Subject: Inspection rover for substations, advance notice of tender

We run a regional electricity network and will tender for a four-wheeled, battery-driven inspection rover with a housing for its cameras and computer. It will patrol live yards so that staff can stay outside the fence. We expect to buy 150 a year.

It must pass 750 mm gates and fit a van bay 950 mm long and 800 mm high. Two people lift it, so we ask for 52 kg ready to run. It carries 50 kg on its back, housing included. Our instruments fasten with M5 slot nuts for 6 mm slots. Our survey aerial is 168 mm across, with a 5/8-11 UNC thread.

The ground is gravel, paving and painted floor, which must not be scuffed. The rover has to straddle 90 mm stones, keep all four wheels down with one front wheel on a 50 mm cable cover, and turn round on a 4.5 m road. It should reach 4 m/s, climb paved 1 in 12 ramps continuously and 1 in 5 banks for a few metres, and stand on those banks without power.

Emergency stops to ISO 13850 must be in reach from both sides. A stop or a loss of power must halt the laden rover from top speed within 6 m on dry paving.

The supply is 24 V, with at most 900 W in continuous work. We need 2.5 hours at walking pace on gravel, and a battery change without tools. Expect rain and splashes, but no immersion.

This is a mid-priced product: price counts, but so does repair. A bent side panel must be replaceable on its own.

Bidders should have the usual means of a special-vehicle builder: machining, welding, sheet metal, printing, electronics and cable assembly, and suppliers for castings, mouldings, gears, rubber, coatings and drives.

The designer's answer:

**1. What the yard asks of the structure**

The chassis comes to about 49 kg and the load to 50 kg. I size for 109 kg, which counts the 10 kg housing twice, so the weight is 109 x 9.81 = 1,069 N, or 267 N a wheel when evenly shared. Three cases govern:
- A bump of three times the wheel load: 800 N upward.
- A turn at the point of tipping: one front wheel carries 535 N and, at a friction of 0.7, 374 N sideways.
- A 1 in 12 ramp: 89 N of slope and 21 N of rolling drag, or 110 N x 0.1375 m = 15 N m at the driven wheels.

**2. Steer like a car, to spare the painted floor**

Skid steering needs no linkage. But turning on the spot takes up to 0.7 x 1,069 x 0.275 = 206 N m of yaw moment, all of it rubbed into the floor. I therefore steer the front wheels and drive the rear ones. The wheelbase is 550 mm and the track 540 mm.

The crank's two pins are spread 14 mm each side of its centre line. At 29 degrees of crank they give about 22 degrees on the inner wheel and 17 on the outer. The outermost tyre then runs on a radius of about 2.0 m.

If neither front wheel can roll, turning both at standstill takes 2 x 0.7 x 267 x 0.06 x 32 / 45 = 16 N m at the crank. The servo gives 15 N m rated and 36 N m peak, so it does this briefly.

**3. One swinging front axle for the cable covers**

Wishbones on each side would need two sets of links and would leave the steering to cope with their movement. One beam on a lengthwise pivot needs two trunnions. It swings 6.5 degrees each way before a damper reaches its stop, which is 540 x sin 6.5 = 61 mm between the front wheels. The servo rides on the beam, so swinging does not steer.

The beam is folded from 4 mm S355. The bump gives 800 N x 270 mm = 216 N m at its middle, about 31 MPa there. The stub axle is weakest at its 10.2 mm thread relief. In the tipping turn it sees 374 x 137.5 - 535 x 26 = 37.5 N m, or 360 MPa with no help counted from the clamped shoulder. This calls for quenched and tempered 42CrMo4.

**4. Motors in the rear wheels, because the battery needs the tail**

The pack is 208 mm wide over its rims and slides in between tub walls 236 mm apart. Inboard motors and a differential would take that space, so each rear wheel holds its own motor.

A bare hub motor of this size gives 2.5 N m. Two of them push with 5 / 0.1375 = 36 N, against the 110 N of the ramp. A planetary stage with 24 sun and 96 ring teeth gives 4 to 1, hence 9.5 N m rated and 24 N m peak at each wheel. At 1,330 rpm the wheel turns at 333 rpm, or 4.8 m/s. The carrier is fixed to the axle and the ring turns the hub.

Each rear wheel hangs on parallel links 56 mm long, with pins 50 mm apart. The bump's offset of 75 mm puts 800 x 75 / 50 = 1,200 N into each link pair, and the leaning damper adds 800 x 53 / 104 = 408 N to the lower one. An 8 mm backing plate inside the 2 mm wall spreads this pull.

**5. Brakes that close when the power goes**

Motor braking fails with the supply. Each rotor therefore has a spring-applied brake of 5 N m, which the gear turns into 20 N m at the wheel. Two give 40 / 0.1375 = 291 N. A 1 in 5 bank pulls with 210 N.

Stopping from 4.8 m/s takes 4.8² / (2 x 291 / 109) = 4.3 m if the rear tyres grip, plus the brakes' delay. Each absorbs about 630 J of its permitted 1 kJ. One stop button sits on each flank. Their contacts lie in series and drop both the drive contactor and the brakes.

**6. A steel tub below, a bolted housing above**

The tub is one folded sheet of 2 mm S355. It weighs about 6 kg, and aluminium of the same thickness would save 4 kg. I drew it in steel because the walls carry the suspension, and at equal thickness they are three times as stiff.

Two slotted rails on the deck take the customer's slot nuts and the housing. A welded housing would be simpler to seal, but one bent side would scrap it. I use a frame of 20 mm profile with separate panels. A side panel comes off with two thumb screws below and two screws under the lid.

**7. Supply, cables and air**

- The battery is a bought pack of 24 V and 30 Ah, or 720 Wh. It mates with a floating dock.
- A 60 A slow fuse feeds the drives and a 10 A fuse the electronics.
- Motor leads leave through the hollow axles and enter the tub through grommets.
- One four-pin cable links tub and housing. Three aerial leads share a second gland.
- Two filtered 80 mm fans blow into the housing, and the air leaves under the eaves.

**Making 150 a year**

- Panels, tub and beam: laser cut and folded, so no press tools. Bends have an inner radius of one sheet thickness.
- Rims, hubs and covers: turned from 6061-T6. This costs weight and chips but no casting tools.
- Bearing seats and spigots of the hub covers: cut in one chucking, to run true.
- Links, knuckles and axle ends: milled. The knuckle is symmetric, so one part serves both sides.
- Suns and planets: hobbed. The ring gears are bought.
- Wheel discs: 600 a year with snap fingers, the one piece worth a mould.
- Battery guides, grip trims, lock plates and aerial seat: nylon powder printing.

**Assembly and service**

1. Screw the resistors to the tub's outer walls, and fit the tray with its electronics and the bulkhead inside.
2. Hang the front axle, then the rear brackets, dampers and complete hub drives.
3. Close the tail and nose, lay the looms and fit the deck. Wire the stop buttons from below before the sills go on.
4. Fit the rails, front wheels, battery and door.
5. Build the housing on the bench and bolt it to four brackets on the rails.

The battery comes out through a door with two slam latches. The fuses lie under a deck cover beneath the housing, so reaching them means undoing four screws, one plug and two aerial leads to lift the housing off, then six screws in the cover. As repair counts, this stays open: the fuses must move to where they can be reached from outside, or the buyer must be asked.

**Check against the brief**

- 750 mm gate: met, 638 mm straight and about 685 mm at full lock.
- Van bay: met, 827 mm long with the tail plug and 706 mm high.
- 52 kg: missed. The estimate is 59 kg, from the brakes, solid-turned rims and steel tub. As two people lift it, 7 kg must come off before release: 3 kg with a tub of 3 mm aluminium, whose walls are 1.5³ / 3 = 1.1 times as stiff as the steel ones, and 4 kg in the axle beam, the smaller steel plates and the rims. The 4 kg are still to be confirmed by a new weight estimate, and the lighter parts by the bump test. None of this is in the model yet: it still has the 2 mm steel tub and the heavier beam, plates and rims.
- 50 kg load: the front beam and stub axles bear a single bump and a single tipping turn by calculation, at 31 of 355 MPa and 360 of 750 MPa yield. Fatigue at the stub's notched, preloaded thread relief must be worked out before release. So must the rest of the load path, above all the rear brackets and tub wall, which is then to be tested under bumps.
- Slot nuts and survey aerial: met, with 6.2 mm slot mouths, a seat for the 168 mm aerial and a 5/8-11 UNC bolt.
- No scuffing: met in rolling turns. Steering at standstill is to be tested on paint.
- 90 mm stones: met between the wheels, with 105 mm under the kingpins. The rear hub covers come down to 81 mm, but stand only 3 mm inside the tyres' flanks.
- 50 mm cable cover: met, 61 mm.
- 4.5 m road: met, about 4.0 m.
- 4 m/s: met, 4.8 m/s. At full lock this would mean 4.8² / 1.6 = 14 m/s² sideways, so the controller must slow the rover in tight bends, or it may tip.
- 1 in 12 ramp: 15 of 19 N m rated. Whether the closed hubs shed the heat of a continuous climb must be worked out.
- 1 in 5 bank: with 52 N of drag on gravel, (210 + 52) x 0.1375 = 36 of 48 N m peak. Motor heating and grip are to be tested.
- Parking on the bank: the brakes hold 291 N against 210 N. Grip must be worked out nose down, when the rear wheels carry least, and tested, as only they brake.
- 6 m stop: 4.3 m plus delay if the rear tyres grip, to be tested. Braking takes load off them: at a friction of 0.7 they hold only with the centre of gravity below 0.22 m, but the load alone lies above 0.3 m. So they will slide even on dry paving, and first on wet ground or with the load well forward. The sliding stop and the delay must be worked out; beyond 6 m, the front wheels need brakes too.
- ISO 13850: a button on each side, but about 0.27 m above ground, where the standard recommends 0.6 to 1.7 m. They must move to the top of the roof; conformity is then to be assessed.
- 24 V: met. 900 W: missed if everything runs at its rating, as 42.5 A x 24 V = 1,020 W. The controller must cap the drives.
- 2.5 hours: about 3.4 hours estimated at 210 W, to be tested.
- Battery change without tools: met.
- Rain and splashes: to be tested. The tub has foam seals and four drains but is not watertight.
- Side panel replaceable on its own: met.
- Price: not costed; parts and work must be priced before a bid.

design.py (build123d, millimetres) builds the pieces and their assembly, and ends with product, the parts list, where each made piece names the folder of its shop programs. Its other words: bodies: what moves as one, the first standing still; joins: how the copies of a body hold; joints: a tree, each at 0 in the pose drawn; stops: copies that meet at the end of a range; loops: pins that close a linkage; couples: gears, screws, belts and cables; rolls: how it runs on the floor; springs: their two ends; order: each copy with the way it comes from, and how far; show: about six seconds of the product at work; along: threaded on before the wire is fixed; carries: the load of its use; yearly: how many are made in a year; spec: the ratings, loads, sizes and flows of such a product; drives: what moves each axis; tools: tool points with their payload; harnesses: wires and cables with their ends, holds and runs, cut to length. Part 1 of 5:

FILE: design.py
"""Four-wheeled inspection rover: Ackermann steering on a swinging front axle, two sprung and geared hub motors, a sensor housing on rails.

X is forward, Y left, Z up. Body and housing panels share the vehicle's datum (the floor under the middle of the wheelbase), so that one
list of seats gives the holes of both mating panels and their screws. Wheel pieces lie along Z, outward, from the tyre's mid-plane.
"""
import math
from contextlib import contextmanager

from build123d import *


X, Y, Z = Vector(1, 0, 0), Vector(0, 1, 0), Vector(0, 0, 1)
SIDES = (1, -1)
SIDE_NAME = {1: "left", -1: "right"}
CUT = Mode.SUBTRACT
CLEAR = {3: 3.4, 4: 4.5, 5: 5.5, 6: 6.6, 8: 8.4}
CLINCH_HOLE = {3: 4.2, 4: 5.4, 5: 6.4, 6: 8.7}
PITCH = {3: 0.5, 4: 0.7, 5: 0.8, 6: 1, 8: 1.25, 10: 1.5, 12: 1.75}
BEARINGS = {608: (8, 22, 7), 6001: (12, 28, 8), 6003: (17, 35, 10), 6004: (20, 42, 12), 6802: (15, 24, 5)}  # ISO 15
RUN, PRESS, RING_FIT, END_PLAY = 0.05, 0.04, 0.02, 0.1
SHEET, PLATE, FOAM_T, DECK_FOAM_T, FOAM_GAP = 2, 3, 4, 5, 3
THRUST_PLAY, FOLD_PLAY = 0.3, 0.4  # over bought flanges and washers; each side of a folded part in the tub

# Wheels
WHEELBASE, TRACK = 550, 540
TYRE_D, TYRE_W = 275, 84
AXLE_X, AXLE_Z, WHEEL_Y = WHEELBASE / 2, TYRE_D / 2, TRACK / 2
BEAD_D, BEAD_W, RIM_D, RIM_W = 165, 56, 178, 64  # 6.5 inch rim
WELL_D, REAR_WELL_D, WELL_W, LIP_D = 152, 140, 16, 156
CATCH_D, CATCH_FROM, CATCH_TO = 158.4, 26, 29
DISC_D, DISC_TOP, DISC_WALL, FINGERS, BARB = 186, 48.5, 2.5, 4, 0.6
DISC_PARTING, FINGER_W = 38.5, 12
VALVE_HOLE, REAR_MOUTH = 8.3, 25  # ETRTO valve hole for scooter rims
VALVE_THREAD, AIR_WAY = 10, 20
SPOKES, SPOKE_W, WINDOW_R, WEB = 6, 11, (39, 69), (-12, -4)
HUB_D, HUB_HALF, HUB_FLANGE_D, HUB_FLANGE_T, HUB_CIRCLE = 46, 22, 74, 8, 60
STUB_ROOT, STUB_SCREW, STUB_END, STUB_PITCH, STUB_FLATS = -26, 16.5, 41, 1.25, 19

# Hub motor
MODULE, SUN_TEETH, PLANET_TEETH, PLANETS, BACKLASH = 1, 24, 36, 3, 0.1
RING_TEETH = SUN_TEETH + 2 * PLANET_TEETH
PLANET_R = MODULE * (SUN_TEETH + PLANET_TEETH) / 2
GEAR_FROM, GEAR_TO, PLANET_BEARING = 11, 23, 13.5
COVER_D, COVER_CIRCLE, COVER_SCREWS, COVER_FLANGE, DRUM_D = 132, 120, 6, 4, 108
STATOR_D, ROTOR_D, BELL_D, SUN_SEAT = 94, 105, 99, 21
AXLE_START, AXLE_SEAT, AXLE_COLLAR, MAIN_BEARING, STATOR_END, AXLE_END = -76, -63.5, -48, -40, -11, 38.5
ROTOR_BEARING, BELL_FACE, CARRIER_FROM, CARRIER_T, OUTER_BEARING = -8, 9.5, 24.5, 6, 31.5
STACK_FROM, STACK_TO, SHIM_T, COVER_TOP = MAIN_BEARING + BEARINGS[6004][2], OUTER_BEARING + BEARINGS[6001][2], 0.5, 45.5
SEAL_AT, AXLE_BORE, AXLE_HEX, LEAD_HOLE_AT, LEAD_WAY_W, LEAD_WAY_R = -46, 9, 13, -22.5, 12, 17
STATOR_BORE, CORE_Z, WINDING_R, STATOR_FLANGE_D = 54, (-19, 1), (35, 45), 68
BRAKE_D, BRAKE_BORE, BRAKE_Z, BRAKE_CIRCLE, BRAKE_DISC_Z, BRAKE_RING_Z = 92, 52, (-41, -26), 61, (-30.4, -28.6), -32.5
LUGS, LUG_W, LUG_FLOOR, COVER_FLOOR, ROTOR_FROM = 4, 10, -27, BRAKE_Z[0] - 1, CORE_Z[0] - 4
CARRIER_WINDOW_D, END_WASHER_T, SUNK_HEAD_D = 20, 3.5, 11.2
KEY_W, KEY_L, KEY_DEPTH, KEYS_AT = 6, 12, 3.5, (-56, -19.5)

# Body
TAIL, NOSE, TUB, FLOOR, DECK = -386, 337, 120, 128, 290
TUB_TOP, TUB_FLANGE, BULKHEAD, CHIN = DECK - SHEET, 28, 188, 208
INNER_Y, INNER_LOW, INNER_TOP = TUB - SHEET, FLOOR + SHEET + 0.5, TUB_TOP - SHEET - 1
FLANGE_Y, TAIL_RELIEF = INNER_Y - FOLD_PLAY, 7
SERVICE_X, SERVICE_Y, SERVICE_LAP, SERVICE_GAP = (-140, 150), 76, 15, 3.5  # opening in the deck, under the housing
STUB_AERIAL_AT, STUB_AERIAL_H = (211, -70), 37
DECK_Y, WING_Y, WING_TOP, WING_LOW, SILL_Z = 150, 175, 247, 238, 198
ARCH_X, ARCH_Z, STOP_X = -215, 264, 109
GRIP_WINDOW = [(208, 15), (322, 15), (310, 34), (246, 34)]
BUMPER_X, BUMPER_Y, BUMPER_TOP = 374, 108, 284
NOSE_WINDOW, NOSE_WINDOW_Y, NOSE_WINDOW_Z = (70, 38), 58, 248
LAMP_W, LAMP_H, LAMP_Z, LAMP_SCREWS_Y = 168, 28, 232, 92
DOOR_X, DOOR_Y, DOOR_Z = TAIL - FOAM_GAP - SHEET, 114, (130.5, 256)
HATCH_Y, HATCH_LOW, HATCH_TOP = 106, 139, 250
HINGE_X, HINGE_Z, HINGE_Y, DOOR_OPEN, HINGE_REACH = DOOR_X - 5, 131, 60, 120, 22
LATCH_Y, LATCH_Z, LATCH_TRAVEL, PANEL_Z = 60, 224, 7, 269
BOLT_GRIP, BOLT_T, BOLT_CATCH, BOLT_BEVEL = TAIL + SHEET + END_PLAY - DOOR_X, 9, 3, 6
SWITCH_Y, CHARGE_Y = 72, -66
TRAY_Z, TRAY_X = 138, (-172, 160)
BATTERY_L, BATTERY_W, BATTERY_H, BATTERY_Z, DOCK_Z, BUFFER_L = 198, 196, 102, 143, 190, 21
GUIDE_X, GUIDE_Y, GUIDE_L, GUIDE_SCREWS, GUIDE_FLARE, GUIDE_LEAD = -279, 98, 208, (-70, 70), 4, 20
RAIL_L, RAIL_W, RAIL_H, RAIL_Y, RAIL_SCREWS = 550, 40, 15, 115, (-235, -80, 80, 235)
CELL, SLOT_DEPTH, CORE_D = 20, 6.5, 4.2  # 20 series profile, slot 6

# Front axle and steering
SWING_Z, BEAM_X, BEAM_Z, BEAM_Y, BEAM_T = 162, (210, 314), (128, 190), (112, 184), 4
KINGPIN_Y, KINGPIN_D, KINGPIN_SEAT, KINGPIN_FLATS, KNUCKLE_T, THRUST_T = 210, 20, 14, 24, 24, 2
KINGPIN_TIP, KINGPIN_STEP = -KNUCKLE_T - 20, 1.5 - KNUCKLE_T
AXLE_END_W, AXLE_END_L, AXLE_WING_T = 40, 96, 10
AXLE_WING_X = [x - AXLE_X + s * (2 * BEAM_T + 0.5) for x, s in zip(BEAM_X, SIDES)]
AXLE_END_Z = AXLE_Z + KNUCKLE_T / 2 + THRUST_T
AXLE_END_T = BEAM_Z[1] - BEAM_T - AXLE_END_Z
AXLE_END_HOLES = [(x + s * 7.5, y) for x, s in zip(AXLE_WING_X, SIDES) for y in (-36, -86)]
ARM_BACK, STOP_LOCK, STOP_BACK = 45, 24, 12  # the inner knuckle meets its stop screw at 24 degrees
ARM_FLANK = (-ARM_BACK - 10, -9), (15, -15)
SERVO_X, SERVO_D, SERVO_H, SERVO_CIRCLE, SERVO_SHAFT = 270, 76, 62, 60, 14
CRANK_L, CRANK_SPREAD, CRANK_T, STEER = 32, 14, 12, 29  # the spread pins give 22 degrees inside and 17 outside
BALL_W, ROD_END_L, ROD_SCREWED = 12, 36, 12  # ISO 12240-4, size 8
TIE_Z = AXLE_Z + (KNUCKLE_T + BALL_W) / 2
TIE_L = math.hypot(AXLE_X - ARM_BACK - SERVO_X + CRANK_L, KINGPIN_Y - CRANK_SPREAD)
TIE_HALF = round(TIE_L / 2) - ROD_END_L + ROD_SCREWED
SERVO_TIP = TIE_Z + BALL_W / 2 + 0.5 - BEAM_Z[1]
TRUNNION_D, TRUNNION_PILOT, TRUNNION_FLATS = 20, 14, 27
PIVOT_D, PIVOT_L, PIVOT_PILOT, PIVOT_CIRCLE, PIVOT_SPIGOT = 56, 16, 30, 43, 2.5
TRUNNION_L = BEAM_X[0] - BULKHEAD + PIVOT_SPIGOT + THRUST_T + THRUST_PLAY - END_PLAY

# Suspension
BRACKET_Y, INNER_PIN_Y, LINK_L, PINS_Z = TUB + SHEET, 139, 56, (164, 214)
OUTER_PIN_Y, PIN_GAP = INNER_PIN_Y + LINK_L, PINS_Z[1] - PINS_Z[0]
FORK_W, FORK_GAP, FORK_R, BRACKET_BACK, UPRIGHT_BACK = 60, 44, 11, 6, 16
BRACKET_HOLES = [(x, z) for x in (-11, 11) for z in (12, 38)]
BACKING_L, BACKING_H, BACKING_T = 150, 58, 8
PIN_D, BUSH_D, LINK_T, LINK_SOCKET = 10, 12, 8, 3
LINK_X = FORK_W / 2 + 1 + END_PLAY
BRACE_W, BRACE_T, BRACE_DROP, BRACE_HOLES = 25, 10, 4.5, (-7, 7)
CLEVIS_W, CLEVIS_EYE, CLEVIS_HOLES, EYE_W = 36, 20, (-12, 12), 12
DAMPER_D, DAMPER_SHUT, DAMPER_OPEN, SPRING_SEAT = 21, 103, 122, 24
SPRING_D, SPRING_WIRE, SPRING_COILS, SPRING_FREE = 30, 4, 6, 76
REAR_EYES = (OUTER_PIN_Y, PINS_Z[0]), (BRACKET_Y + CLEVIS_EYE, 268)
FRONT_EYES = (80, 141), (TUB - SHEET - CLEVIS_EYE, 252)

# Housing
FRAME_X, FRAME_Z, POST_Y, FRAME_TOP, TOP_BAR_L = (-148, 102), DECK + RAIL_H, 178, 573, 388
BASE_Z = FRAME_Z + 3 * CELL
POST_L, BACK_X = FRAME_TOP - CELL - BASE_Z, FRAME_X[0] - CELL / 2
SIDE_X = (-178, 121)
SKIRT, WAIST, CREASE, SEAM = (217, 336), (217, 461), (239, 502), (202, FRAME_TOP + SHEET)  # y, z of a side panel's outer face
JAW, KNEE, BROW = (184, 338), (214, 468), (149, FRAME_TOP)  # x, z of the front panel's inner face
KNEE_Y, BROW_Y, SEAM_GAP = 177, 189, 2.5
VENT_X, VENT_D, VENT_PITCH, VENT_RISE = (-97, 41), 5, 17, 11
VENT_ROWS_BELOW, VENT_ROWS_ABOVE = (7, 8, 7, 8, 7, 6, 5, 4), (6, 5, 4)
VENT_MARGIN = 8  # rows stand clear of the bend
ROOF_Z, ROOF_X, ROOF_Y = 628, (-172, 120), 170
EAVE_Z, EAVE_X, EAVE_Y = 578, (-190, 154), 205  # the eaves drip outside the walls
LOCK_X, LOCK_UP, LOCK_PLATE_T = -28, 37, 5
LOCK_DEPTH, CAM_L, CAM_W, CAM_SQUARE, KEEPER_X = 13, 28, 14, 6, (LOCK_X + 15, LOCK_X + 45)
LID_AXIS, LID_HINGE_Y, LID_HINGE_W, LID_FOOT_HOLES, LID_OPEN = Vector(-180.5, 0, 584), 151, 30, (-8, 8), 70
BEZEL_Y, BEZEL_Z, BEZEL_W = 185, (369, 571), 15
GLANDS_Y, GLAND_Z = (135, 45, -45, -135), 506
CAMERA_X, CAMERA_Z, CAMERA_HOLES, CAMERA_SLOT, PORT_Z = 170, 520, (-22.5, 22.5), (112, 34), 441
FAN_Z, FAN_T, FAN_HOLES, FILTER_T = 432, 25, 71.5, 5  # 80 mm fan
DISH_X, DISH_D, DISH_RISE = -105, 168, 44
HANDLE_AT, HANDLE_L, HANDLE_H, HANDLE_D, HANDLE_R, HANDLE_THREAD = (20, -70), 100, 42, 8, 22, 15
HANDLE_HOLE = 9  # ISO 273 medium
LIDAR_AT, LIDAR_D, LIDAR_H = (86, 60), 52, 52
WHIP_X, WHIP_Y, WHIP_LEAN = -335, 17, 28
MOUNT_H, STANDOFF_H, BOARD_T = 15, 10, 1.6
SHELF_X, SHELF_Y, SHELF_Z = (-135, 60), 148, BASE_Z + SHEET + MOUNT_H + SHEET

# Bought boxes and made boards: middle, size, hole spacing
DRIVER = {s: ((15, s * 80, TRAY_Z), (110, 62, 32), (122, 0)) for s in SIDES}
FUSE_BLOCK = (-115, 70, TRAY_Z), (64, 36, 24), (76, 0)
CONTACTOR = (-115, -70, TRAY_Z), (46, 46, 44), (58, 0)
RECEIVER = (122, -86, TRAY_Z), (44, 26, 14), (56, 0)
RESISTOR = (-40, TUB, 250), (140, 40, 20), (152, 0)
COMPUTER = (-10, 62, SHELF_Z), (120, 150, 58), (96, 126)
ROUTER = (15, -85, SHELF_Z), (74, 84, 26), (0, 60)
NAVIGATOR = (86, 0, BASE_Z + SHEET), (40, 56, 24), (0, 70)
POWER_BOARD = (10, 0, TRAY_Z - SHEET + STANDOFF_H), (116, 84, BOARD_T), (106, 74)
FUSE_PEGS = [(7, s * 24) for s in SIDES]
CONTROL_BOARD = (118, 0, TRAY_Z - SHEET + STANDOFF_H), (80, 140, BOARD_T), (70, 130)
PAYLOAD_BOARD = (-85, -85, SHELF_Z - SHEET + STANDOFF_H), (80, 90, BOARD_T), (70, 80)


# ---------------------------------------------------------------- Places

def seat(at, out, across=None):
    """A place whose Z points out of the face that it lies on."""
    return Plane(origin=at, x_dir=across, z_dir=out).location


def sunk(seats, depth):
    return [s * Pos(0, 0, -depth) for s in seats]


def axis_of(place):
    return Plane(place).z_dir


def on_side(seats, side):
    return [s for s in seats if s.position.Y * side > 0]


def bolt_circle(d, count, z=0, start=0):
    return [Rot(0, 0, start + 360 * k / count) * Pos(d / 2, 0, z) for k in range(count)]


def corners(spacing):
    return sorted({(i * spacing[0] / 2, j * spacing[1] / 2) for i in SIDES for j in SIDES})


def feet(unit):
    """The seats under a box or board, looking down."""
    return [seat(Vector(unit[0]) + Vector(x, y), -Z) for x, y in corners(unit[2])]


def at_height(low, high, z):
    """The point of a section's straight run at height z."""
    return low[0] + (high[0] - low[0]) * (z - low[1]) / (high[1] - low[1]), z


def onto(facet, start, way):
    """Where a line meets the plane through three corners."""
    a, b, c = map(Vector, facet)
    normal = (b - a).cross(c - a)
    return Vector(start) + way * ((a - Vector(start)).dot(normal) / way.dot(normal))


def flank(low, high, side, x=0):
    """A place on a sloping side face, at its lower edge: Y up the slope, Z outward."""
    return seat((x, side * low[0], low[1]), (0, side * (high[1] - low[1]), low[0] - high[0]), -X * side)


def slope(low, high, end=1):
    """The same on a face that looks forward (end 1) or back (end -1)."""
    return seat((low[0], 0, low[1]), Vector(high[1] - low[1], 0, low[0] - high[0]) * end, Y * end)


def steering_stop():
    """Where the stop screw's head touches the flank of the left knuckle's arm, from the kingpin."""
    a, b = (Vector(p).rotate(Axis.Z, STOP_LOCK) for p in ARM_FLANK)
    out = (b - a).cross(Z).normalized()
    return -STOP_BACK, round((a.dot(out) + CAP_HEADS[8][0] / 2 + STOP_BACK * out.X) / out.Y, 1)


def handed(points, side):
    return [(x, side * y, z) for x, y, z in points]


WING_SLOPE = (WING_Y, WING_TOP), (DECK_Y, DECK)
WING_W = math.dist(*WING_SLOPE)
STOP_SEATS = [flank(*WING_SLOPE, s, STOP_X) * Pos(0, WING_W / 2) for s in SIDES]
RAIL_SEATS = [Pos(x, s * (RAIL_Y - CELL / 2), DECK) for s in SIDES for x in RAIL_SCREWS]
DECK_SEATS = [Pos(x, s * (RAIL_Y - CELL / 2), DECK) for s in SIDES for x in (-345, 318)]
SILL_SEATS = [seat((x, s * (TUB + SHEET), SILL_Z - 11), Y * s) for s in SIDES for x in (-88, 30, 148)]
TRAY_SEATS = [seat((x, s * TUB, TRAY_Z + 11), Y * s) for s in SIDES for x in (-95, 85)]
BULKHEAD_SEATS = [seat((BULKHEAD - 17, s * TUB, z), Y * s, X) for s in SIDES for z in (150, 215, 265)]
BULKHEAD_FOOT_SEATS = [seat((BULKHEAD - 17, s * y, FLOOR), -Z) for s in SIDES for y in (32, 85)]
DRAINS = [Pos(x, s * 75, FLOOR) for s in SIDES for x in (-190, 150)]
SERVICE_SEATS = [Pos(x, s * (SERVICE_Y + 8), DECK + SERVICE_GAP + SHEET) for s in SIDES for x in (SERVICE_X[0], sum(SERVICE_X) / 2, SERVICE_X[1])]
RESISTORS = [seat(handed(RESISTOR[:1], s)[0], Y * s, X) for s in SIDES]
RESISTOR_SEATS = [r * Pos(x, y, PLATE) for r in RESISTORS for x, y in corners(RESISTOR[2])]
TAIL_SEATS = [seat((TAIL + 22, s * TUB, 170), Y * s) for s in SIDES]
DOUBLER_SEATS = [seat((TAIL + 22, s * BRACKET_Y, 262), Y * s) for s in SIDES]
BRACKET_SEATS = [seat((x - AXLE_X, s * TUB, PINS_Z[0] + z), Y * s) for s in SIDES for x, z in BRACKET_HOLES]
BACKING_SEATS = [Pos(x, z - PIN_GAP / 2, BACKING_T) for x, z in BRACKET_HOLES]
REAR_CLEVIS_SEATS = [seat((x - AXLE_X, s * (TUB - SHEET), REAR_EYES[1][1]), -Y * s) for s in SIDES for x in CLEVIS_HOLES]
FRONT_CLEVIS_SEATS = [seat((x + AXLE_X, s * TUB, FRONT_EYES[1][1]), Y * s) for s in SIDES for x in CLEVIS_HOLES]
BUMPER_SEATS = [seat((NOSE + PLATE + SHEET, s * 134, z), X) for s in SIDES for z in (236, 264)]
LAMP_SEATS = [seat((BUMPER_X, s * LAMP_SCREWS_Y, LAMP_Z), X) for s in SIDES]
PIVOTS = [seat((BULKHEAD, 0, SWING_Z), X, Y), seat((NOSE, 0, SWING_Z), -X, Y)]
PIVOT_SEATS = [[p * s * Rot(180, 0, 0) for s in bolt_circle(PIVOT_CIRCLE, 4, -PLATE, 45)] for p in PIVOTS]
GUIDE_SEATS = [seat((GUIDE_X + x, s * (GUIDE_Y + 12), FLOOR), -Z) for s in SIDES for x in GUIDE_SCREWS]
HINGE_FOOT_SEATS = [seat((HINGE_X + HINGE_REACH, s * HINGE_Y + y, FLOOR - PLATE), -Z) for s in SIDES for y in (-15, 15)]
HINGE_LEAF_SEATS = [seat((DOOR_X - PLATE, s * HINGE_Y + y, HINGE_Z + 15), -X) for s in SIDES for y in (-15, 15)]
LATCHES = [seat((DOOR_X, s * LATCH_Y, LATCH_Z), -X, -Y) for s in SIDES]
LATCH_SIZE, LATCH_HOLES = (26, 42), [(-9, -27), (9, -27)]
LATCH_SEATS = [p * Pos(x, y) for p in LATCHES for x, y in LATCH_HOLES]
BUFFER_SEATS = [seat((DOOR_X, s * 89, z), -X) for s in SIDES for z in (160, 228)]
PULL, PULL_HOLES = seat((DOOR_X, 0, 216), -X, Z), (-24, 24)
PULL_SEATS = [PULL * seat((x, 0, -SHEET), -Z) for x in PULL_HOLES]
SWITCH_SEAT, SOCKET_SEAT, CHARGE_SEAT = (seat((TAIL, y, PANEL_Z), -X, Y) for y in (SWITCH_Y, 0, CHARGE_Y))
WHIP_SEATS = [seat((WHIP_X, s * 36, TUB_TOP), -Z) for s in SIDES]
WHIP_STUDS = [Pos(0, s * WHIP_Y, 26) * Rot(0, -WHIP_LEAN, 0) * Pos(0, 0, 10) for s in SIDES]
MOTOR_GROMMETS = [seat((-150, s * TUB, 240), Y * s) for s in SIDES]
STOP_GROMMETS = [seat((STOP_X + 38, s * TUB, 250), Y * s) for s in SIDES]
RESISTOR_GROMMETS = [seat((72, s * TUB, 236), Y * s) for s in SIDES]
BULKHEAD_GROMMETS = [seat((BULKHEAD, y, z), X) for y, z in ((46, 240), (0, 262), (-66, 245))]
NOSE_GROMMET = seat((NOSE + PLATE, 0, 268), X)
AXLE_END_SEATS = [Pos(AXLE_X + x, s * (KINGPIN_Y + y), BEAM_Z[1]) for s in SIDES for x, y in AXLE_END_HOLES]
SERVO_SEATS = [seat((SERVO_X, 0, BEAM_Z[1] - BEAM_T), -Z, X) * s for s in bolt_circle(SERVO_CIRCLE, 4, 0, 45)]
BRACE_SEATS = [seat((e * LINK_X, y, 0), X * e) for e in SIDES for y in BRACE_HOLES]
BRAKE_SEATS = [s * Rot(180, 0, 0) for s in bolt_circle(BRAKE_CIRCLE, 3, BRAKE_Z[1])]
BRAKE_SCREWS = sunk(BRAKE_SEATS, -11)
CARRIER_WINDOWS = bolt_circle(48, PLANETS, CARRIER_FROM + CARRIER_T, 180 / PLANETS)
FRONT_VALVE = Rot(0, 0, 180 / SPOKES) * seat((WELL_D / 2, 0, 2), -X)
REAR_VALVE = Rot(0, 0, 45) * Pos((COVER_D + LIP_D) / 4, 0, REAR_MOUTH)

POST_SEATS = [Pos(x, s * POST_Y, FRAME_TOP + SHEET) for x in FRAME_X for s in SIDES]
THUMB_SEATS = [seat((x, s * SKIRT[0], BASE_Z - CELL / 2), Y * s) for s in SIDES for x in FRAME_X]
BASE_SEATS = [Pos(x, s * 140, BASE_Z + SHEET) for x in FRAME_X for s in SIDES]
MOUNT_SEATS = [Pos(x, s * (SHELF_Y - 8), SHELF_Z) for x in (SHELF_X[0] + 8, SHELF_X[1] - 8) for s in SIDES]
WALL_SEATS = [seat((x, s * (POST_Y + CELL / 2 + SHEET), z), Y * s, X) for s in SIDES for x in FRAME_X for z in (385, 535)]
BEZEL_SEATS = [seat((BACK_X - 2 * SHEET, s * POST_Y, z), -X, Y) for s in SIDES for z in (382, 542)]
BROW_SEATS = [Pos(FRAME_X[1], s * 100, FRAME_TOP + SHEET) for s in SIDES]
JAW_SEATS = [seat((FRAME_X[1] + CELL / 2 + SHEET, s * 55, FRAME_Z + CELL / 2), X, Z) for s in SIDES]
CAMERA_FOOT_SEATS = [Pos(FRAME_X[1], s * 18, FRAME_TOP + SHEET) for s in SIDES]
CAMERA_SEATS = [seat((CAMERA_X - SHEET, y, CAMERA_Z), -X) for y in CAMERA_HOLES]
PORT_SEAT = slope(at_height(JAW, KNEE, PORT_Z), KNEE) * Pos(0, 0, SHEET)
JAW_STUDS = [slope(JAW, KNEE) * seat((s * 162, up, 0), -Z) for s in SIDES for up in (35, 95)]
BROW_STUDS = [slope(KNEE, BROW) * seat((s * 169, 70, 0), -Z, Y) for s in SIDES]
STUD_SEATS = JAW_STUDS + BROW_STUDS
FANS = [seat((VENT_X[s > 0], s * (POST_Y + CELL / 2), FAN_Z), -Y * s, X) for s in SIDES]
FAN_SEATS = [f * seat((x, y, -SHEET - FILTER_T), -Z) for f in FANS for x, y in corners((FAN_HOLES, FAN_HOLES))]
GLAND_SEATS = [seat((BACK_X - SHEET, y, GLAND_Z), -X, Z) for y in GLANDS_Y]
ROOF_SIDE, ROOF_BACK = ((EAVE_Y, EAVE_Z), (ROOF_Y, ROOF_Z)), ((EAVE_X[0], EAVE_Z), (ROOF_X[0], ROOF_Z))
LOCK_SEATS = [flank(*ROOF_SIDE, s, LOCK_X) * Pos(0, LOCK_UP) for s in SIDES]
ROOF_PAIR = [slope(*ROOF_BACK, -1) * Pos(y, 26) for y in (-6.5, 6.5)]
ROOF_SEATS = [Pos(0, s * LID_HINGE_Y) * p for s in SIDES for p in ROOF_PAIR]
ROOF_FOOT_SEATS = [Pos(FRAME_X[0], s * LID_HINGE_Y + y, FRAME_TOP + PLATE) for s in SIDES for y in LID_FOOT_HOLES]
ROOF_TOP = ROOF_Z + SHEET
HANDLE_SEATS = [Pos(HANDLE_AT[0], HANDLE_AT[1] + s * HANDLE_L / 2, ROOF_TOP) for s in SIDES]
LIDAR_SEATS = [seat((*LIDAR_AT, ROOF_Z - SHEET), -Z, X) * s for s in bolt_circle(36, 3)]
GUSSETS = [Pos(x + e * CELL / 2, s * (RAIL_Y + CELL / 2), FRAME_Z) * Rot(0, 0, 90 - 90 * e) for s in SIDES for x, e in zip(FRAME_X, (-1, 1))]

# Sockets of the bought units, each in its unit's coordinates, and the room that each plug takes in them
PLUGS = {"XT60": (15.5, 8.2, 8), "XT30": (10.2, 5.2, 6), "JST GH 8": (11.3, 4.2, 3), "JST XH 3": (9.8, 5.7, 5), "JST PH 3": (7.8, 4.5, 4.5),
         "Micro-Fit 2x1": (6.9, 3.9, 6), "Micro-Fit 2x2": (6.9, 6.9, 6), "Micro-Fit 2x3": (9.9, 6.9, 6),
         "SMA": (8, 8, 4), "RJ45": (13.5, 13, 13), "USB-A": (16, 8, 12), "USB-C": (12, 6.5, 6.5), "ferrule": (7, 7, 10)}
PHASE_PITCH = 9
SOCKETS = {
    "Battery dock": {"plus": ("ferrule", Pos(14, 0, 16)), "minus": ("ferrule", Pos(-14, 0, 16)), "charge": ("XT30", seat((-6, 10, 10), Y, X)),
                     "logic": ("ferrule", seat((6, 10, 10), Y, X))},
    "Fuse block": {"in": ("ferrule", Pos(22, -6, 24)), "main": ("ferrule", Pos(-4, -6, 24)), "accessory": ("ferrule", Pos(-22, 8, 24))},
    "Contactor": {"in": ("ferrule", Pos(-10, 6, 44)), "out": ("ferrule", Pos(10, 6, 44)), "coil": ("Micro-Fit 2x1", Pos(0, -13, 44))},
    "Motor driver": {"supply": ("XT60", seat((44, 0, 32), Z, Y)), "CAN": ("JST XH 3", seat((44, -20, 32), Z, Y)),
                     "sensors": ("JST GH 8", seat((-44, -21, 32), Z, Y)), "resistor": ("XT30", seat((44, 20, 32), Z, Y)),
                     **{phase: ("ferrule", seat((-44, y, 32), Z, Y)) for phase, y in zip("UVW", (-PHASE_PITCH, 0, PHASE_PITCH))}},
    "Radio receiver": {"S.BUS": ("JST PH 3", seat((15, 0, 14), Z, Y)), "aerial": ("SMA", Pos(-6, 0, 14))},
    "Steering servo": {"bus": ("Micro-Fit 2x3", seat((-6, 46, 50), -X, Z))},
    "Stub aerial": {"lead": ("SMA", seat((0, 0, -9), -Z, X))},
    "Whip base": {word: ("SMA", seat((22, s * WHIP_Y, 12), X, Y)) for s, word in SIDE_NAME.items()},
    "Computer": {"supply": ("Micro-Fit 2x2", seat((-60, -45, 30), -X, Y)), "LAN": ("RJ45", seat((60, -62, 18), X, Y)),
                 **{f"USB {k + 1}": ("USB-A", seat((60, 27 * k - 52, 44), X, Y)) for k in range(4)}},
    "Router": {"supply": ("Micro-Fit 2x1", Pos(-22, -20, 26)), "LAN": ("RJ45", seat((37, 5, 14), X, Y)),
               "left": ("SMA", Pos(10, 28, 26)), "right": ("SMA", Pos(10, 10, 26))},
    "Inertial navigator": {"USB": ("USB-C", seat((0, 28, 16), Y, X)), "aerial": ("SMA", Pos(6, -18, 24))},
    "Lidar": {"USB": ("USB-C", seat((0, 0, 0), -Z, Y))},
    "Depth camera": {"USB": ("USB-C", seat((37, 0, 0), -Z, Y))},
}

# Tie mounts by the copy that they stick to, with the bundle along their X
LOOM_Z, BULKHEAD_BACK = 266, BULKHEAD - PLATE
TIE_MOUNTS = {
    "Tub-1": {**{f"{SIDE_NAME[s]} {k + 1}": seat((x, s * INNER_Y, LOOM_Z), -Y * s, X) for s in SIDES for k, x in enumerate((-245, -180, -70, 45))},
              **{f"{SIDE_NAME[s]} arch": seat((-175, s * TUB, 190), Y * s, X + 2 * Z) for s in SIDES},
              **{f"{SIDE_NAME[s]} drive": seat((-90, s * INNER_Y, 232), -Y * s, X) for s in SIDES},
              **{f"{SIDE_NAME[s]} brake": seat((20, s * INNER_Y, 205), -Y * s, X) for s in SIDES}},
    "Bulkhead-1": {"steering": seat((BULKHEAD_BACK, -5, 232), -X, Y), "lamp": seat((BULKHEAD_BACK, -50, 215), -X, Z),
                   **{f"{SIDE_NAME[s]} stop": seat((BULKHEAD_BACK, s * 80, 215), -X, Z) for s in SIDES}},
    "Computer-1": {name: seat((x, y, SHELF_Z + COMPUTER[1][2]), Z, X) for name, x, y in (("aerials", -58, 10), ("lidar 1", -58, 112), ("lidar 2", 38, 122))},
    "Fan wall left-1": {"fan 1": seat((-70, POST_Y + CELL / 2, 462), -Y, X)},
    "Rear panel-1": {**{f"fan {k}": seat((BACK_X, y, 462), X, Y) for k, y in ((2, 110), (3, 0))}, "under lid": seat((BACK_X, 90, 515), X, Z)},
    "Roof-1": {f"lid {k}": seat((x, 90, ROOF_Z - SHEET), -Z, X) for k, x in ((1, 5), (2, -75))},
}


# ---------------------------------------------------------------- Features

def prism(plane, points, depth, r=0, mode=Mode.ADD):
    """Extrudes a polygon, with corners of radius r."""
    with BuildSketch(plane) as outline:
        Polygon(*points, align=None)
        if r:
            fillet(outline.vertices(), r)
    extrude(outline.sketch, depth, dir=plane.z_dir, mode=mode)


def pad(place, length, width, depth, r=0, mode=Mode.ADD):
    """Extrudes a rectangle that is centred on a place."""
    with BuildSketch(Plane(place)) as outline:
        RectangleRounded(length, width, r) if r else Rectangle(length, width)
    extrude(outline.sketch, depth, mode=mode)


def boss(places, d, height, mode=Mode.ADD):
    with Locations(*places):
        Cylinder(d / 2, abs(height), align=(Align.CENTER, Align.CENTER, Align.MIN if height > 0 else Align.MAX), mode=mode)


def pierce(seats, d, reach=8):
    """Holes through whatever lies within reach of each seat."""
    with Locations(*seats):
        Cylinder(d / 2, 2 * reach, mode=CUT)


def tapped(seats, d, depth, pitch=None, drilled=None):
    """Blind tapped holes, as a rule drilled three pitches deeper than the thread."""
    pitch = pitch or PITCH[d]
    core, floor = (d - pitch) / 2, drilled or depth + 3 * pitch
    for s in seats:
        with BuildSketch(Plane(s * Rot(90, 0, 0))) as half:
            Polygon((0, 0), (0, -floor - 0.6 * core), (core, -floor), (core, -depth), (d / 2, -depth), (d / 2, 0), align=None)
        revolve(half.sketch, Axis(s.position, axis_of(s)), mode=CUT)


def slotted(seats, width, length, reach=3):
    """Slots along each seat's X."""
    with BuildSketch(*[Plane(s) for s in seats]) as slots:
        SlotOverall(length, width)
    extrude(slots.sketch, reach, both=True, mode=CUT)


def spanner_flats(start, end, across_flats):
    for side in SIDES:
        pad(Pos(0, side * across_flats, start), 2 * across_flats, across_flats, end - start, mode=CUT)


def centre_hole(place):
    with Locations(place * Pos(0, 0, -2.2)):
        Cone(0, 2.2 * math.tan(math.radians(30)), 2.2, align=(Align.CENTER, Align.CENTER, Align.MIN), mode=CUT)


def sockets(unit):
    for kind, place in SOCKETS.get(unit, {}).values():
        long, wide, deep = PLUGS[kind]
        pad(place, long + 0.4, wide + 0.4, -deep - 0.2, 3 if kind in ("SMA", "ferrule") else 0, CUT)
        if kind != "ferrule":
            pad(place * Pos(0, 0, -1), long / 2, 1.5, 0.8 - deep)


def hexagon(z, across, height, mode=Mode.ADD):
    with BuildSketch(Plane.XY.offset(z)) as outline:
        RegularPolygon(across / 2, 6, major_radius=False)
    extrude(outline.sketch, height, mode=mode)


def spun(points, mode=Mode.ADD):
    """Revolves a half section of (radius, z) about Z."""
    with BuildSketch(Plane.XZ) as half:
        Polygon(*points, align=None)
    revolve(half.sketch, Axis.Z, mode=mode)


def stepped(start, steps, edge, out):
    """The (radius, z) of a row of (diameter, up to z), with a lead-in on each corner that faces an end. out: 1 on a shaft, -1 in a bore."""
    points, sizes = [], [out * d for d, _ in steps]
    for k, (d, end) in enumerate(steps):
        first = edge if d and all(sizes[k] - other > 2.5 * edge for other in sizes[:k]) else 0
        last = edge if d and all(sizes[k] - other > 2.5 * edge for other in sizes[k + 1:]) else 0
        points += [(d / 2 - out * first, start), (d / 2, start + first), (d / 2, end - last), (d / 2 - out * last, end)]
        start = end
    return list(dict.fromkeys(points))


def turned(start, outside, bore=0, edge=0.5):
    """A turned body from z = start: outside and bore are rows of (diameter, up to z); a plain number is a through bore."""
    bore = bore if isinstance(bore, list) else [(bore, outside[-1][1])]
    spun(stepped(start, outside, edge, 1) + stepped(start, bore, edge, -1)[::-1])


def folded(thickness, inward, *facets):
    """Sheet metal from its facets, with bends of one thickness' inner radius.

    The facets are the sharp-cornered outlines of one face, and the metal lies toward "inward" of the first.
    Each later facet starts with two corners on the edge of an earlier one, from which it is bent."""
    def normal(ring):
        return sum((a.cross(b) for a, b in zip(ring, ring[1:] + ring[:1])), Vector()).normalized()

    def set_back(ring, k, distance):
        before, a, b, after = (ring[(k + i) % len(ring)] for i in (-1, 0, 1, 2))
        into = normal(ring).cross(b - a).normalized()
        ring[k] = a + (before - a) * (distance / (before - a).dot(into))
        ring[(k + 1) % len(ring)] = b + (after - b) * (distance / (after - b).dot(into))

    def carries(ring, k, points):
        a, b = ring[k], ring[(k + 1) % len(ring)]
        return all((p - a).length + (p - b).length - (b - a).length < 1e-6 for p in points)

    rings, bends = [[Vector(p) for p in facet] for facet in facets], []
    if normal(rings[0]).dot(inward) > 0:
        rings[0].reverse()
    for j, ring in enumerate(rings[1:], 1):
        i, k = next((i, k) for i in range(j) for k in range(len(rings[i])) if carries(rings[i], k, ring[:2]))
        along = (rings[i][(k + 1) % len(rings[i])] - rings[i][k]).normalized()
        if (ring[1] - ring[0]).dot(along) > 0:
            ring[:] = ring[1::-1] + ring[:1:-1]
        first, second = normal(rings[i]), normal(ring)
        convex = first.cross(second).dot(along) > 0
        back = thickness * (1 + convex) * math.tan(math.radians(first.get_angle(second)) / 2)
        bends.append((i, k, j, along, first, first.get_angle(second), convex, back))
    for (i, k), back in {edge: b[-1] for b in bends for edge in (b[:2], (b[2], 0))}.items():
        set_back(rings[i], k, back)
    for ring in rings:
        plane = Plane(ring[0], ring[1] - ring[0], -normal(ring))
        prism(plane, [tuple(plane.to_local_coords(p))[:2] for p in ring], thickness)
    for i, k, j, along, out, angle, convex, _ in bends:
        a, b = rings[i][k], rings[i][(k + 1) % len(rings[i])]
        start, end = max(0, (rings[j][1] - a).dot(along)), min((b - a).length, (rings[j][0] - a).dot(along))
        with BuildSketch(Plane(a, along, along.cross(out))) as edge:
            Polygon((start, 0), (start, -thickness), (end, -thickness), (end, 0), align=None)
        revolve(edge.sketch, Axis(a - out * 2 * thickness, along) if convex else Axis(a + out * thickness, -along), angle)


def strip_x(section, x0, x1):
    """The facets of a (y, z) section that runs along X."""
    return [[(x0, *a), (x1, *a), (x1, *b), (x0, *b)] for a, b in zip(section, section[1:])]


def strip_y(section, y0, y1):
    return [[(a[0], y0, a[1]), (a[0], y1, a[1]), (b[0], y1, b[1]), (b[0], y0, b[1])] for a, b in zip(section, section[1:])]


def strip_z(section, z0, z1):
    return [[(*a, z0), (*a, z1), (*b, z1), (*b, z0)] for a, b in zip(section, section[1:])]


def both(*facets):
    return [handed(facet, s) for s in SIDES for facet in facets]


def across(half):
    """A facet that is symmetric about the middle, from its left half."""
    return handed(half, 1) + handed(half, -1)[::-1]


def gear_outline(teeth, tip=1.0, root=1.25, backlash=BACKLASH):
    """Involute teeth of 20 degrees (ISO 53), the first on +X."""
    pitch_r, pressure = MODULE * teeth / 2, math.radians(20)
    base_r, tip_r, root_r = pitch_r * math.cos(pressure), pitch_r + tip * MODULE, pitch_r - root * MODULE

    def point(r, tooth, hand):
        roll = math.acos(min(1, base_r / r))
        half = (math.pi * MODULE / 2 - backlash) / (2 * pitch_r) + math.tan(pressure) - pressure - math.tan(roll) + roll
        angle = 2 * math.pi * tooth / teeth + hand * half
        return r * math.cos(angle), r * math.sin(angle)

    low = max(base_r, root_r)
    with BuildLine() as one:
        for hand in SIDES:
            ThreePointArc(*[point(r, 0, hand) for r in (low, (low + tip_r) / 2, tip_r)])
            if low > root_r:
                Line(point(root_r, 0, hand), point(low, 0, hand))
        RadiusArc(point(tip_r, 0, 1), point(tip_r, 0, -1), tip_r)
        RadiusArc(point(root_r, 1, -1), point(root_r, 0, 1), root_r)
    return Face(Wire([edge.rotate(Axis.Z, 360 * k / teeth) for k in range(teeth) for edge in one.edges()]))


T_SLOT = [(3.1, 0), (3.1, -1.8), (5.5, -1.8), (5.5, -3.4), (2.4, -SLOT_DEPTH)]


def symmetric(half):
    return half + [(-x, y) for x, y in half[::-1]]


def profile_section(cells):
    """Slotted profile, 20 wide and so many cells high."""
    middles = [(k - (cells - 1) / 2) * CELL for k in range(cells)]
    with BuildSketch() as section:
        RectangleRounded(CELL, cells * CELL, 1.5)
        with Locations(*[Pos(s * CELL / 2, y) * Rot(0, 0, -90 * s) for y in middles for s in SIDES],
                       *[Pos(0, s * cells * CELL / 2) * Rot(0, 0, 90 - 90 * s) for s in SIDES]):
            Polygon(*symmetric(T_SLOT)[::-1], align=None, mode=CUT)
        with Locations(*[(0, y) for y in middles]):
            Circle(CORE_D / 2, mode=CUT)
        for y in middles[1:]:
            with Locations((0, y - CELL / 2)):
                Polygon(*symmetric([(2, -6), (5.5, -2.5), (8, -2.5), (8, 2.5), (5.5, 2.5), (2, 6)]), align=None, mode=CUT)
    return section.sketch


def guide_section(flare):
    ledge, side, slot = BATTERY_Z - FLOOR - SHEET, 0.5 + flare, 6.5 + flare
    return [(-8, 0), (-5, 0), (-5, 6), (7, 6), (7, 0), (17, 0), (17, ledge + 16), (side, ledge + 16), (side, ledge + 9 + flare),
            (slot, ledge + 9 + flare), (slot, ledge - flare), (-8, ledge - flare)]


def rail_section():
    with BuildSketch() as section:
        with Locations((0, RAIL_H / 2)):
            RectangleRounded(RAIL_W, RAIL_H, 1.5)
        with Locations(*[(s * CELL / 2, RAIL_H) for s in SIDES]):
            Polygon(*symmetric(T_SLOT)[::-1], align=None, mode=CUT)
        with Locations((0, 5.5)):
            RectangleRounded(8, 7, 1, mode=CUT)
    return section.sketch


# ---------------------------------------------------------------- Body

def make_tub():
    step, front = BULKHEAD + 4, NOSE - SHEET
    wall = [(TAIL, TUB, FLOOR), (step, TUB, FLOOR), (step, TUB, CHIN - 14), (step + 14, TUB, CHIN), (front, TUB, CHIN),
            (front, TUB, TUB_TOP), (TAIL, TUB, TUB_TOP)]
    flange = strip_x([(TUB, TUB_TOP), (TUB - TUB_FLANGE, TUB_TOP)], TAIL, front - 6)
    ear = strip_z([(front, TUB), (front, TUB + 25)], 224, 276)
    with BuildPart() as tub:
        folded(SHEET, Z, across(wall[:2]), *both(wall, *flange, *ear))
        pierce(RAIL_SEATS + DECK_SEATS, CLINCH_HOLE[5])
        pierce(SILL_SEATS + HINGE_FOOT_SEATS + RESISTOR_SEATS, CLINCH_HOLE[4])
        pierce(BUMPER_SEATS, CLINCH_HOLE[6])
        pierce(BRACKET_SEATS, CLEAR[6])
        pierce(TRAY_SEATS + TAIL_SEATS + DOUBLER_SEATS + GUIDE_SEATS, CLEAR[4])
        pierce(REAR_CLEVIS_SEATS + FRONT_CLEVIS_SEATS + BULKHEAD_SEATS + BULKHEAD_FOOT_SEATS, CLEAR[5])
        pierce(DRAINS, 6)
        pierce(MOTOR_GROMMETS + STOP_GROMMETS + RESISTOR_GROMMETS, 20)
    return tub.part


def grip_window(side):
    """The plane and outline of the hand hold in the deck's flank."""
    return Plane(flank(*WING_SLOPE, side)), [(-side * x, WING_W - down) for x, down in GRIP_WINDOW[::side]]


def service_pad(z, grow, depth, mode=Mode.ADD):
    pad(Pos(sum(SERVICE_X) / 2, 0, z), SERVICE_X[1] - SERVICE_X[0] + 2 * grow, 2 * (SERVICE_Y + grow), depth, 8, mode)


def make_deck():
    shoulder, arch = TAIL + 36, at_height(*WING_SLOPE, ARCH_Z)
    bevel = [(shoulder, DECK_Y, DECK), (NOSE, DECK_Y, DECK), (NOSE, WING_Y, WING_TOP), (ARCH_X + 33, WING_Y, WING_TOP),
             (ARCH_X, *arch), (shoulder + 10, *arch)]
    band = strip_x([(WING_Y, WING_TOP), (WING_Y, WING_LOW)], ARCH_X + 35, NOSE)
    with BuildPart() as deck:
        folded(SHEET, -Z, across([(TAIL, TUB, DECK), *bevel[:2]]), *both(bevel, *band))
        pierce(RAIL_SEATS + DECK_SEATS, CLEAR[5])
        pierce(WHIP_SEATS, CLEAR[4])
        pierce(STOP_SEATS, 22.3)  # IEC 60947-5-1 panel hole
        pierce([Pos(*STUB_AERIAL_AT, DECK)], 12.2)
        service_pad(DECK, 0, -SHEET, CUT)
        pierce(SERVICE_SEATS, CLINCH_HOLE[4])
        for side in SIDES:
            prism(*grip_window(side), -SHEET, 2, CUT)
    return deck.part


def make_service_cover():  # over the fuses, the contactor and the boards' plugs
    with BuildPart() as cover:
        service_pad(DECK + SERVICE_GAP, SERVICE_LAP, SHEET)
        pierce(SERVICE_SEATS, CLEAR[4])
    return cover.part


def make_service_seal():  # drawn unsqueezed
    with BuildPart() as seal:
        service_pad(DECK, SERVICE_LAP, DECK_FOAM_T)
        service_pad(DECK, 1, DECK_FOAM_T, CUT)
        pierce(SERVICE_SEATS, 6)
    return seal.part


def make_grip_trim(side=1):
    _, window = grip_window(side)
    with BuildPart() as trim:
        with BuildSketch(mode=Mode.PRIVATE) as opening:
            Polygon(*[(x + side * GRIP_WINDOW[0][0], y) for x, y in window], align=None)
            fillet(opening.vertices(), 2)
        for grow, depth, mode in ((3, 1.5, Mode.ADD), (-0.25, -7, Mode.ADD), (-1.75, 2, CUT), (-1.75, -7, CUT)):
            with BuildSketch():
                add(opening.sketch)
                offset(amount=grow)
            extrude(amount=depth, dir=Z, mode=mode)
    return trim.part


def make_sill(side=1):
    low, high = (TUB + SHEET, SILL_Z), (WING_Y - 0.5, WING_LOW - 2)
    relief, back, step = at_height(low, high, CHIN + 5), -100, BULKHEAD
    facet = [(back, *low), (step, *low), (step + 16, *relief), (NOSE, *relief), (NOSE, *high), (ARCH_X + 38, *high)]
    with BuildPart() as sill:
        folded(SHEET, Z, *[handed(f, side) for f in (facet, *strip_x([low, (low[0], SILL_Z - 20)], back, step))])
        pierce(on_side(SILL_SEATS, side), CLEAR[4], 3)
    return sill.part


def make_doubler():
    outline = [(TAIL + 5, 194), (TAIL + 41, 210), (TAIL + 62, 151), (-238, 151), (-213, 172), (-188, 232), (-188, 284), (TAIL + 5, 284)]
    with BuildPart() as doubler:
        prism(Plane.XZ.offset(-BRACKET_Y), outline, SHEET, 3)
        for seats, d in ((BRACKET_SEATS, 6), (REAR_CLEVIS_SEATS, 5), (DOUBLER_SEATS, 4)):
            pierce(on_side(seats, 1), CLEAR[d])
    return doubler.part


def make_backing_plate(drilled=True):  # spreads the suspension bracket's pull over the inside of the tub's wall
    with BuildPart() as plate:
        pad(Pos(), BACKING_L, BACKING_H, BACKING_T, 6)
        if drilled:
            boss(BACKING_SEATS, CLEAR[6], -BACKING_T, CUT)
    return plate.part


def make_bulkhead():
    """Takes the front axle's thrust both ways, and leads it through its foot into the tub's floor."""
    low, high, back = FLOOR + SHEET, INNER_TOP, BULKHEAD - 27
    with BuildPart() as bulkhead:
        folded(PLATE, -X, across([(BULKHEAD, FLANGE_Y, low), (BULKHEAD, FLANGE_Y, high - 2)]),
               *strip_y([(BULKHEAD, low), (back, low)], 9 - FLANGE_Y, FLANGE_Y - 9),
               *both(*strip_z([(BULKHEAD, FLANGE_Y), (back, FLANGE_Y)], low + 9, high - 6)))
        pierce(BULKHEAD_SEATS + BULKHEAD_FOOT_SEATS, CLINCH_HOLE[5])
        pierce(PIVOTS[:1], PIVOT_PILOT + 0.2)
        pierce(PIVOT_SEATS[0], CLEAR[5])
        pierce(BULKHEAD_GROMMETS, 20)
    return bulkhead.part


def make_bulkhead_seal():
    """Drawn unsqueezed: it stands into the tub and the deck."""
    lip, wall = TUB - TUB_FLANGE, INNER_Y + 0.5
    half = [(wall - 14, TUB_TOP - 14), (wall - 14, INNER_LOW - 1), (wall, INNER_LOW - 1), (wall, INNER_TOP + 2.5), (lip, INNER_TOP + 2.5), (lip, TUB_TOP + 2)]
    with BuildPart() as seal:
        prism(Plane.YZ.offset(BULKHEAD), symmetric(half), FOAM_T)
    return seal.part


def make_tail_seal():
    """Drawn unsqueezed. It follows the deck, the tub's flanges and its walls, and fills the tail plate's open corners."""
    lip, wall, corner = TUB - TUB_FLANGE, INNER_Y + 0.4, FLANGE_Y - TAIL_RELIEF
    half = [(corner, INNER_TOP), (corner, INNER_TOP - TAIL_RELIEF), (wall, INNER_TOP - TAIL_RELIEF), (wall, INNER_TOP), (wall - 1.6, INNER_TOP + 1.6),
            (lip, INNER_TOP + 1.6), (lip, INNER_TOP + 4.3)]
    with BuildPart() as seal:
        prism(Plane.YZ.offset(TAIL + SHEET), symmetric(half), DECK_FOAM_T)
    return seal.part


def hatch_pad(x, grow, depth, mode=Mode.ADD):
    pad(seat((x, 0, (HATCH_LOW + HATCH_TOP) / 2), X, Y), 2 * (HATCH_Y + grow), HATCH_TOP - HATCH_LOW + 2 * grow, depth, 2 + grow, mode)


def make_door_seal():  # drawn unsqueezed
    with BuildPart() as seal:
        hatch_pad(TAIL, 5, -FOAM_T)
        hatch_pad(TAIL, 1, -FOAM_T, CUT)
    return seal.part


def make_clevis_plate():
    with BuildPart() as plate:
        pad(Pos(-4, 0), 72, 84, PLATE, 6)
        pierce([Pos(0, y) for y in CLEVIS_HOLES], CLEAR[5])
    return plate.part


def make_nose_plate():
    half = [(22, SWING_Z - 30), (32, SWING_Z - 18), (46, CHIN - 2), (134, CHIN - 2), (WING_Y, WING_LOW - 1), (WING_Y, WING_TOP), (DECK_Y, DECK)]
    with BuildPart() as plate:
        prism(Plane.YZ.offset(NOSE), symmetric(half), PLATE, 3)
        pierce(BUMPER_SEATS, CLEAR[6])
        pierce(PIVOTS[1:], PIVOT_PILOT + 0.2)
        pierce(PIVOT_SEATS[1], CLEAR[5])
        pierce([NOSE_GROMMET], 20)
        for side in SIDES:  # windows behind the bumper
            pad(seat((NOSE, side * NOSE_WINDOW_Y, NOSE_WINDOW_Z), X, Y), *NOSE_WINDOW, PLATE, 12, CUT)
    return plate.part


def make_bumper():
    foot = NOSE + PLATE + SHEET
    cheek = strip_z([(BUMPER_X, BUMPER_Y), (foot, BUMPER_Y)], CHIN + 4, BUMPER_TOP - 4)
    ear = strip_z([(foot, BUMPER_Y), (foot, TUB + 25)], 224, 276)
    lids = [strip_y([(BUMPER_X, z), (foot - 1.5, z)], 4 - BUMPER_Y, BUMPER_Y - 4)[0] for z in (CHIN, BUMPER_TOP)]
    with BuildPart() as bumper:
        folded(SHEET, -X, across([(BUMPER_X, BUMPER_Y, CHIN), (BUMPER_X, BUMPER_Y, BUMPER_TOP)]), *lids, *both(*cheek, *ear))
        pierce(BUMPER_SEATS, CLEAR[6])
        pierce(LAMP_SEATS, CLEAR[4])
        pad(seat((BUMPER_X, 0, LAMP_Z), X, Y), LAMP_W + 1, LAMP_H + 1, -SHEET, 3, CUT)
    return bumper.part


def make_tail_plate():
    inner, low, high = FLANGE_Y, INNER_LOW, INNER_TOP
    with BuildPart() as plate:
        folded(SHEET, X, across([(TAIL, inner, low), (TAIL, inner, high)]), *both(*strip_z([(TAIL, inner), (TAIL + 32, inner)], low + 3, high - TAIL_RELIEF)),
               *strip_y([(TAIL, high), (TAIL + 20, high)], TAIL_RELIEF - inner, inner - TAIL_RELIEF))
        hatch_pad(TAIL, 0, SHEET, CUT)
        pierce(TAIL_SEATS + DOUBLER_SEATS, CLINCH_HOLE[4])
        pierce([SWITCH_SEAT, SOCKET_SEAT, CHARGE_SEAT], 16.2)
    return plate.part


def make_battery_door():
    with BuildPart() as door:
        prism(Plane.YZ.offset(DOOR_X), symmetric([(DOOR_Y, z) for z in DOOR_Z]), SHEET, 5)
        for latch in LATCHES:
            pad(latch, LATCH_SIZE[0] + 0.4, LATCH_SIZE[1] + 0.4, -SHEET, 2, CUT)
        pierce(LATCH_SEATS, CLEAR[3])
        pierce(PULL_SEATS + BUFFER_SEATS, CLEAR[4])
        pierce(HINGE_LEAF_SEATS, CLINCH_HOLE[4])
    return door.part

def make_battery_guide():
    """Ledge, lip and side flare at both ends, so that it serves left and right."""
    half = GUIDE_L / 2
    with BuildPart() as guide:
        for x, flare in ((-half, GUIDE_FLARE), (GUIDE_LEAD - half, 0), (half - GUIDE_LEAD, 0), (half, GUIDE_FLARE)):
            with BuildSketch(Plane.YZ.offset(x)):
                Polygon(*guide_section(flare), align=None)
        loft(ruled=True)
        boss([Pos(x, 12) for x in GUIDE_SCREWS], 3.3, 14, CUT)
    return guide.part


def make_tray():
    inner, low = FLANGE_Y, TRAY_Z - SHEET
    with BuildPart() as tray:
        folded(SHEET, Z, across([(x, inner, low) for x in TRAY_X]), *strip_y([(TRAY_X[0], low), (TRAY_X[0], DOCK_Z + 25)], -75, 75),
               *both(*strip_x([(inner, low), (inner, low + 23)], TRAY_X[0] + 8, TRAY_X[1])))
        pierce(TRAY_SEATS + [s for unit in (*DRIVER.values(), FUSE_BLOCK, CONTACTOR, RECEIVER) for s in feet(unit)], CLINCH_HOLE[4])
        pierce(feet(POWER_BOARD) + feet(CONTROL_BOARD), CLINCH_HOLE[3], 12)
        dock = seat((TRAY_X[0], 0, DOCK_Z), X, Y)
        pad(dock, 45, 21, SHEET, 2, CUT)
        pierce([dock * Pos(s * 32, 0) for s in SIDES], CLINCH_HOLE[4])
    return tray.part


def make_rail():
    with BuildPart() as rail:
        extrude(Plane.YZ * rail_section(), RAIL_L / 2, both=True)
        with Locations(*[(x, -CELL / 2, RAIL_H) for x in RAIL_SCREWS]):
            CounterBoreHole(CLEAR[5] / 2, 4.75, SLOT_DEPTH + 0.5)
    return rail.part


# ---------------------------------------------------------------- Front axle

def make_axle_beam(drilled=True):
    (back, front), (low, top), (toe, heel) = BEAM_X, BEAM_Z, BEAM_Y
    web = across([(back, heel, top), (front, heel, top)])
    with BuildPart() as beam:
        folded(BEAM_T, -Z, web, *[[(x, -heel, top), (x, heel, top), (x, heel, top - 22), (x, toe, low), (x, -toe, low), (x, -heel, top - 22)] for x in BEAM_X])
        pierce([Pos(SERVO_X, 0, top)], 40.2)
        pierce(SERVO_SEATS, CLEAR[5])
        if drilled:  # after folding, as they lie beside the bends
            pierce(AXLE_END_SEATS, CLEAR[6])
        pierce([Pos(AXLE_X, s * (FRONT_EYES[0][0] + 8), top) for s in SIDES], 46)
        pierce([seat((x, 0, SWING_Z), X) for x in BEAM_X], TRUNNION_PILOT + 0.2)
        pierce([seat((x, s * FRONT_EYES[0][0], FRONT_EYES[0][1]), X) for x in BEAM_X for s in SIDES], CLEAR[6])
    return beam.part


def make_trunnion():
    with BuildPart() as trunnion:
        turned(0.5 - BEAM_T, [(TRUNNION_PILOT, 0), (32, 4 - END_PLAY), (TRUNNION_D - RUN, TRUNNION_L)])
        spanner_flats(0, 4, TRUNNION_FLATS)
        pierce([Pos()], 10, TRUNNION_L)
    return trunnion.part


def make_pivot_housing():
    with BuildPart() as housing:
        turned(-PIVOT_SPIGOT, [(PIVOT_PILOT, 0), (PIVOT_D, PIVOT_L)], TRUNNION_D + 4)
        pierce(bolt_circle(PIVOT_CIRCLE, 4, 0, 45), 5, PIVOT_L)
    return housing.part


def make_axle_end(side=1):
    """Its wings span the beam, so that the wheel's moment enters beside the flanges."""
    (back, front), heel, half = AXLE_WING_X, BEAM_Y[1] - KINGPIN_Y, AXLE_END_W / 2
    with BuildPart() as end:
        with BuildSketch() as block:
            with Locations((0, -side * AXLE_END_L / 2)):
                Rectangle(AXLE_END_W, AXLE_END_L)
            Circle(half)
        extrude(amount=AXLE_END_T - AXLE_WING_T)
        with BuildSketch(Plane.XY.offset(AXLE_END_T)) as wings:
            add(block.sketch)
            with Locations(((back + front) / 2, side * (heel - AXLE_END_L) / 2)):
                RectangleRounded(front - back, AXLE_END_L + heel, 3)
            fillet([v for v in wings.vertices() if math.dist((abs(v.X), v.Y), (half, side * heel)) < 0.1], 6.5)
        extrude(amount=-AXLE_WING_T)
        spun([(0, 0), *stepped(0, [(KINGPIN_D + 4, AXLE_END_T)], 0.5, -1), (0, AXLE_END_T)], CUT)
        pierce([Pos(x, side * y, AXLE_END_T) for x, y in AXLE_END_HOLES], 6, AXLE_WING_T)
        tapped([stop_screw_seat(side)], 8, 15)
    return end.part


def stop_screw_seat(side):
    x, y = steering_stop()
    return seat((x, side * y, 0), -Z)


def make_knuckle():
    """Symmetric about its mid-plane: turned over, it serves the other side."""
    face = WHEEL_Y + STUB_ROOT - KINGPIN_Y
    outline = [(15, face), (-15, face), (-15, 10), (-ARM_BACK - 10, 9), *ARM_FLANK]
    with BuildPart() as knuckle:
        with BuildSketch() as plan:
            Polygon(*outline, align=None)
            fillet(plan.vertices().filter_by_position(Axis.Y, -50, face - 1), 8)
        extrude(amount=KNUCKLE_T / 2, both=True)
        spun([(0, -KNUCKLE_T / 2), *stepped(-KNUCKLE_T / 2, [(KINGPIN_SEAT, KNUCKLE_T / 2)], 0.5, -1), (0, KNUCKLE_T / 2)], CUT)
        pierce([Pos(-ARM_BACK, 0)], 8, KNUCKLE_T)
        tapped([seat((0, face, 0), Y)], 12, STUB_SCREW + 2, STUB_PITCH)
    return knuckle.part


def make_kingpin():
    journal = AXLE_END_T + 2 * THRUST_T + THRUST_PLAY
    with BuildPart() as pin:
        turned(KINGPIN_TIP, [(12, KINGPIN_STEP), (KINGPIN_SEAT - 0.02, 0), (KINGPIN_D - RUN, journal), (28, journal + 5)], edge=0.3)
        spanner_flats(journal, journal + 5, KINGPIN_FLATS)
        centre_hole(seat((0, 0, KINGPIN_TIP), -Z))
    return pin.part


def make_stub_axle():
    with BuildPart() as stub:
        turned(STUB_ROOT - STUB_SCREW, [(12, STUB_ROOT - 2), (10.2, STUB_ROOT), (22, -HUB_HALF), (17, HUB_HALF - 0.5), (12, STUB_END)])
        spanner_flats(STUB_ROOT, -HUB_HALF, STUB_FLATS)
        centre_hole(Pos(0, 0, STUB_END))
    return stub.part
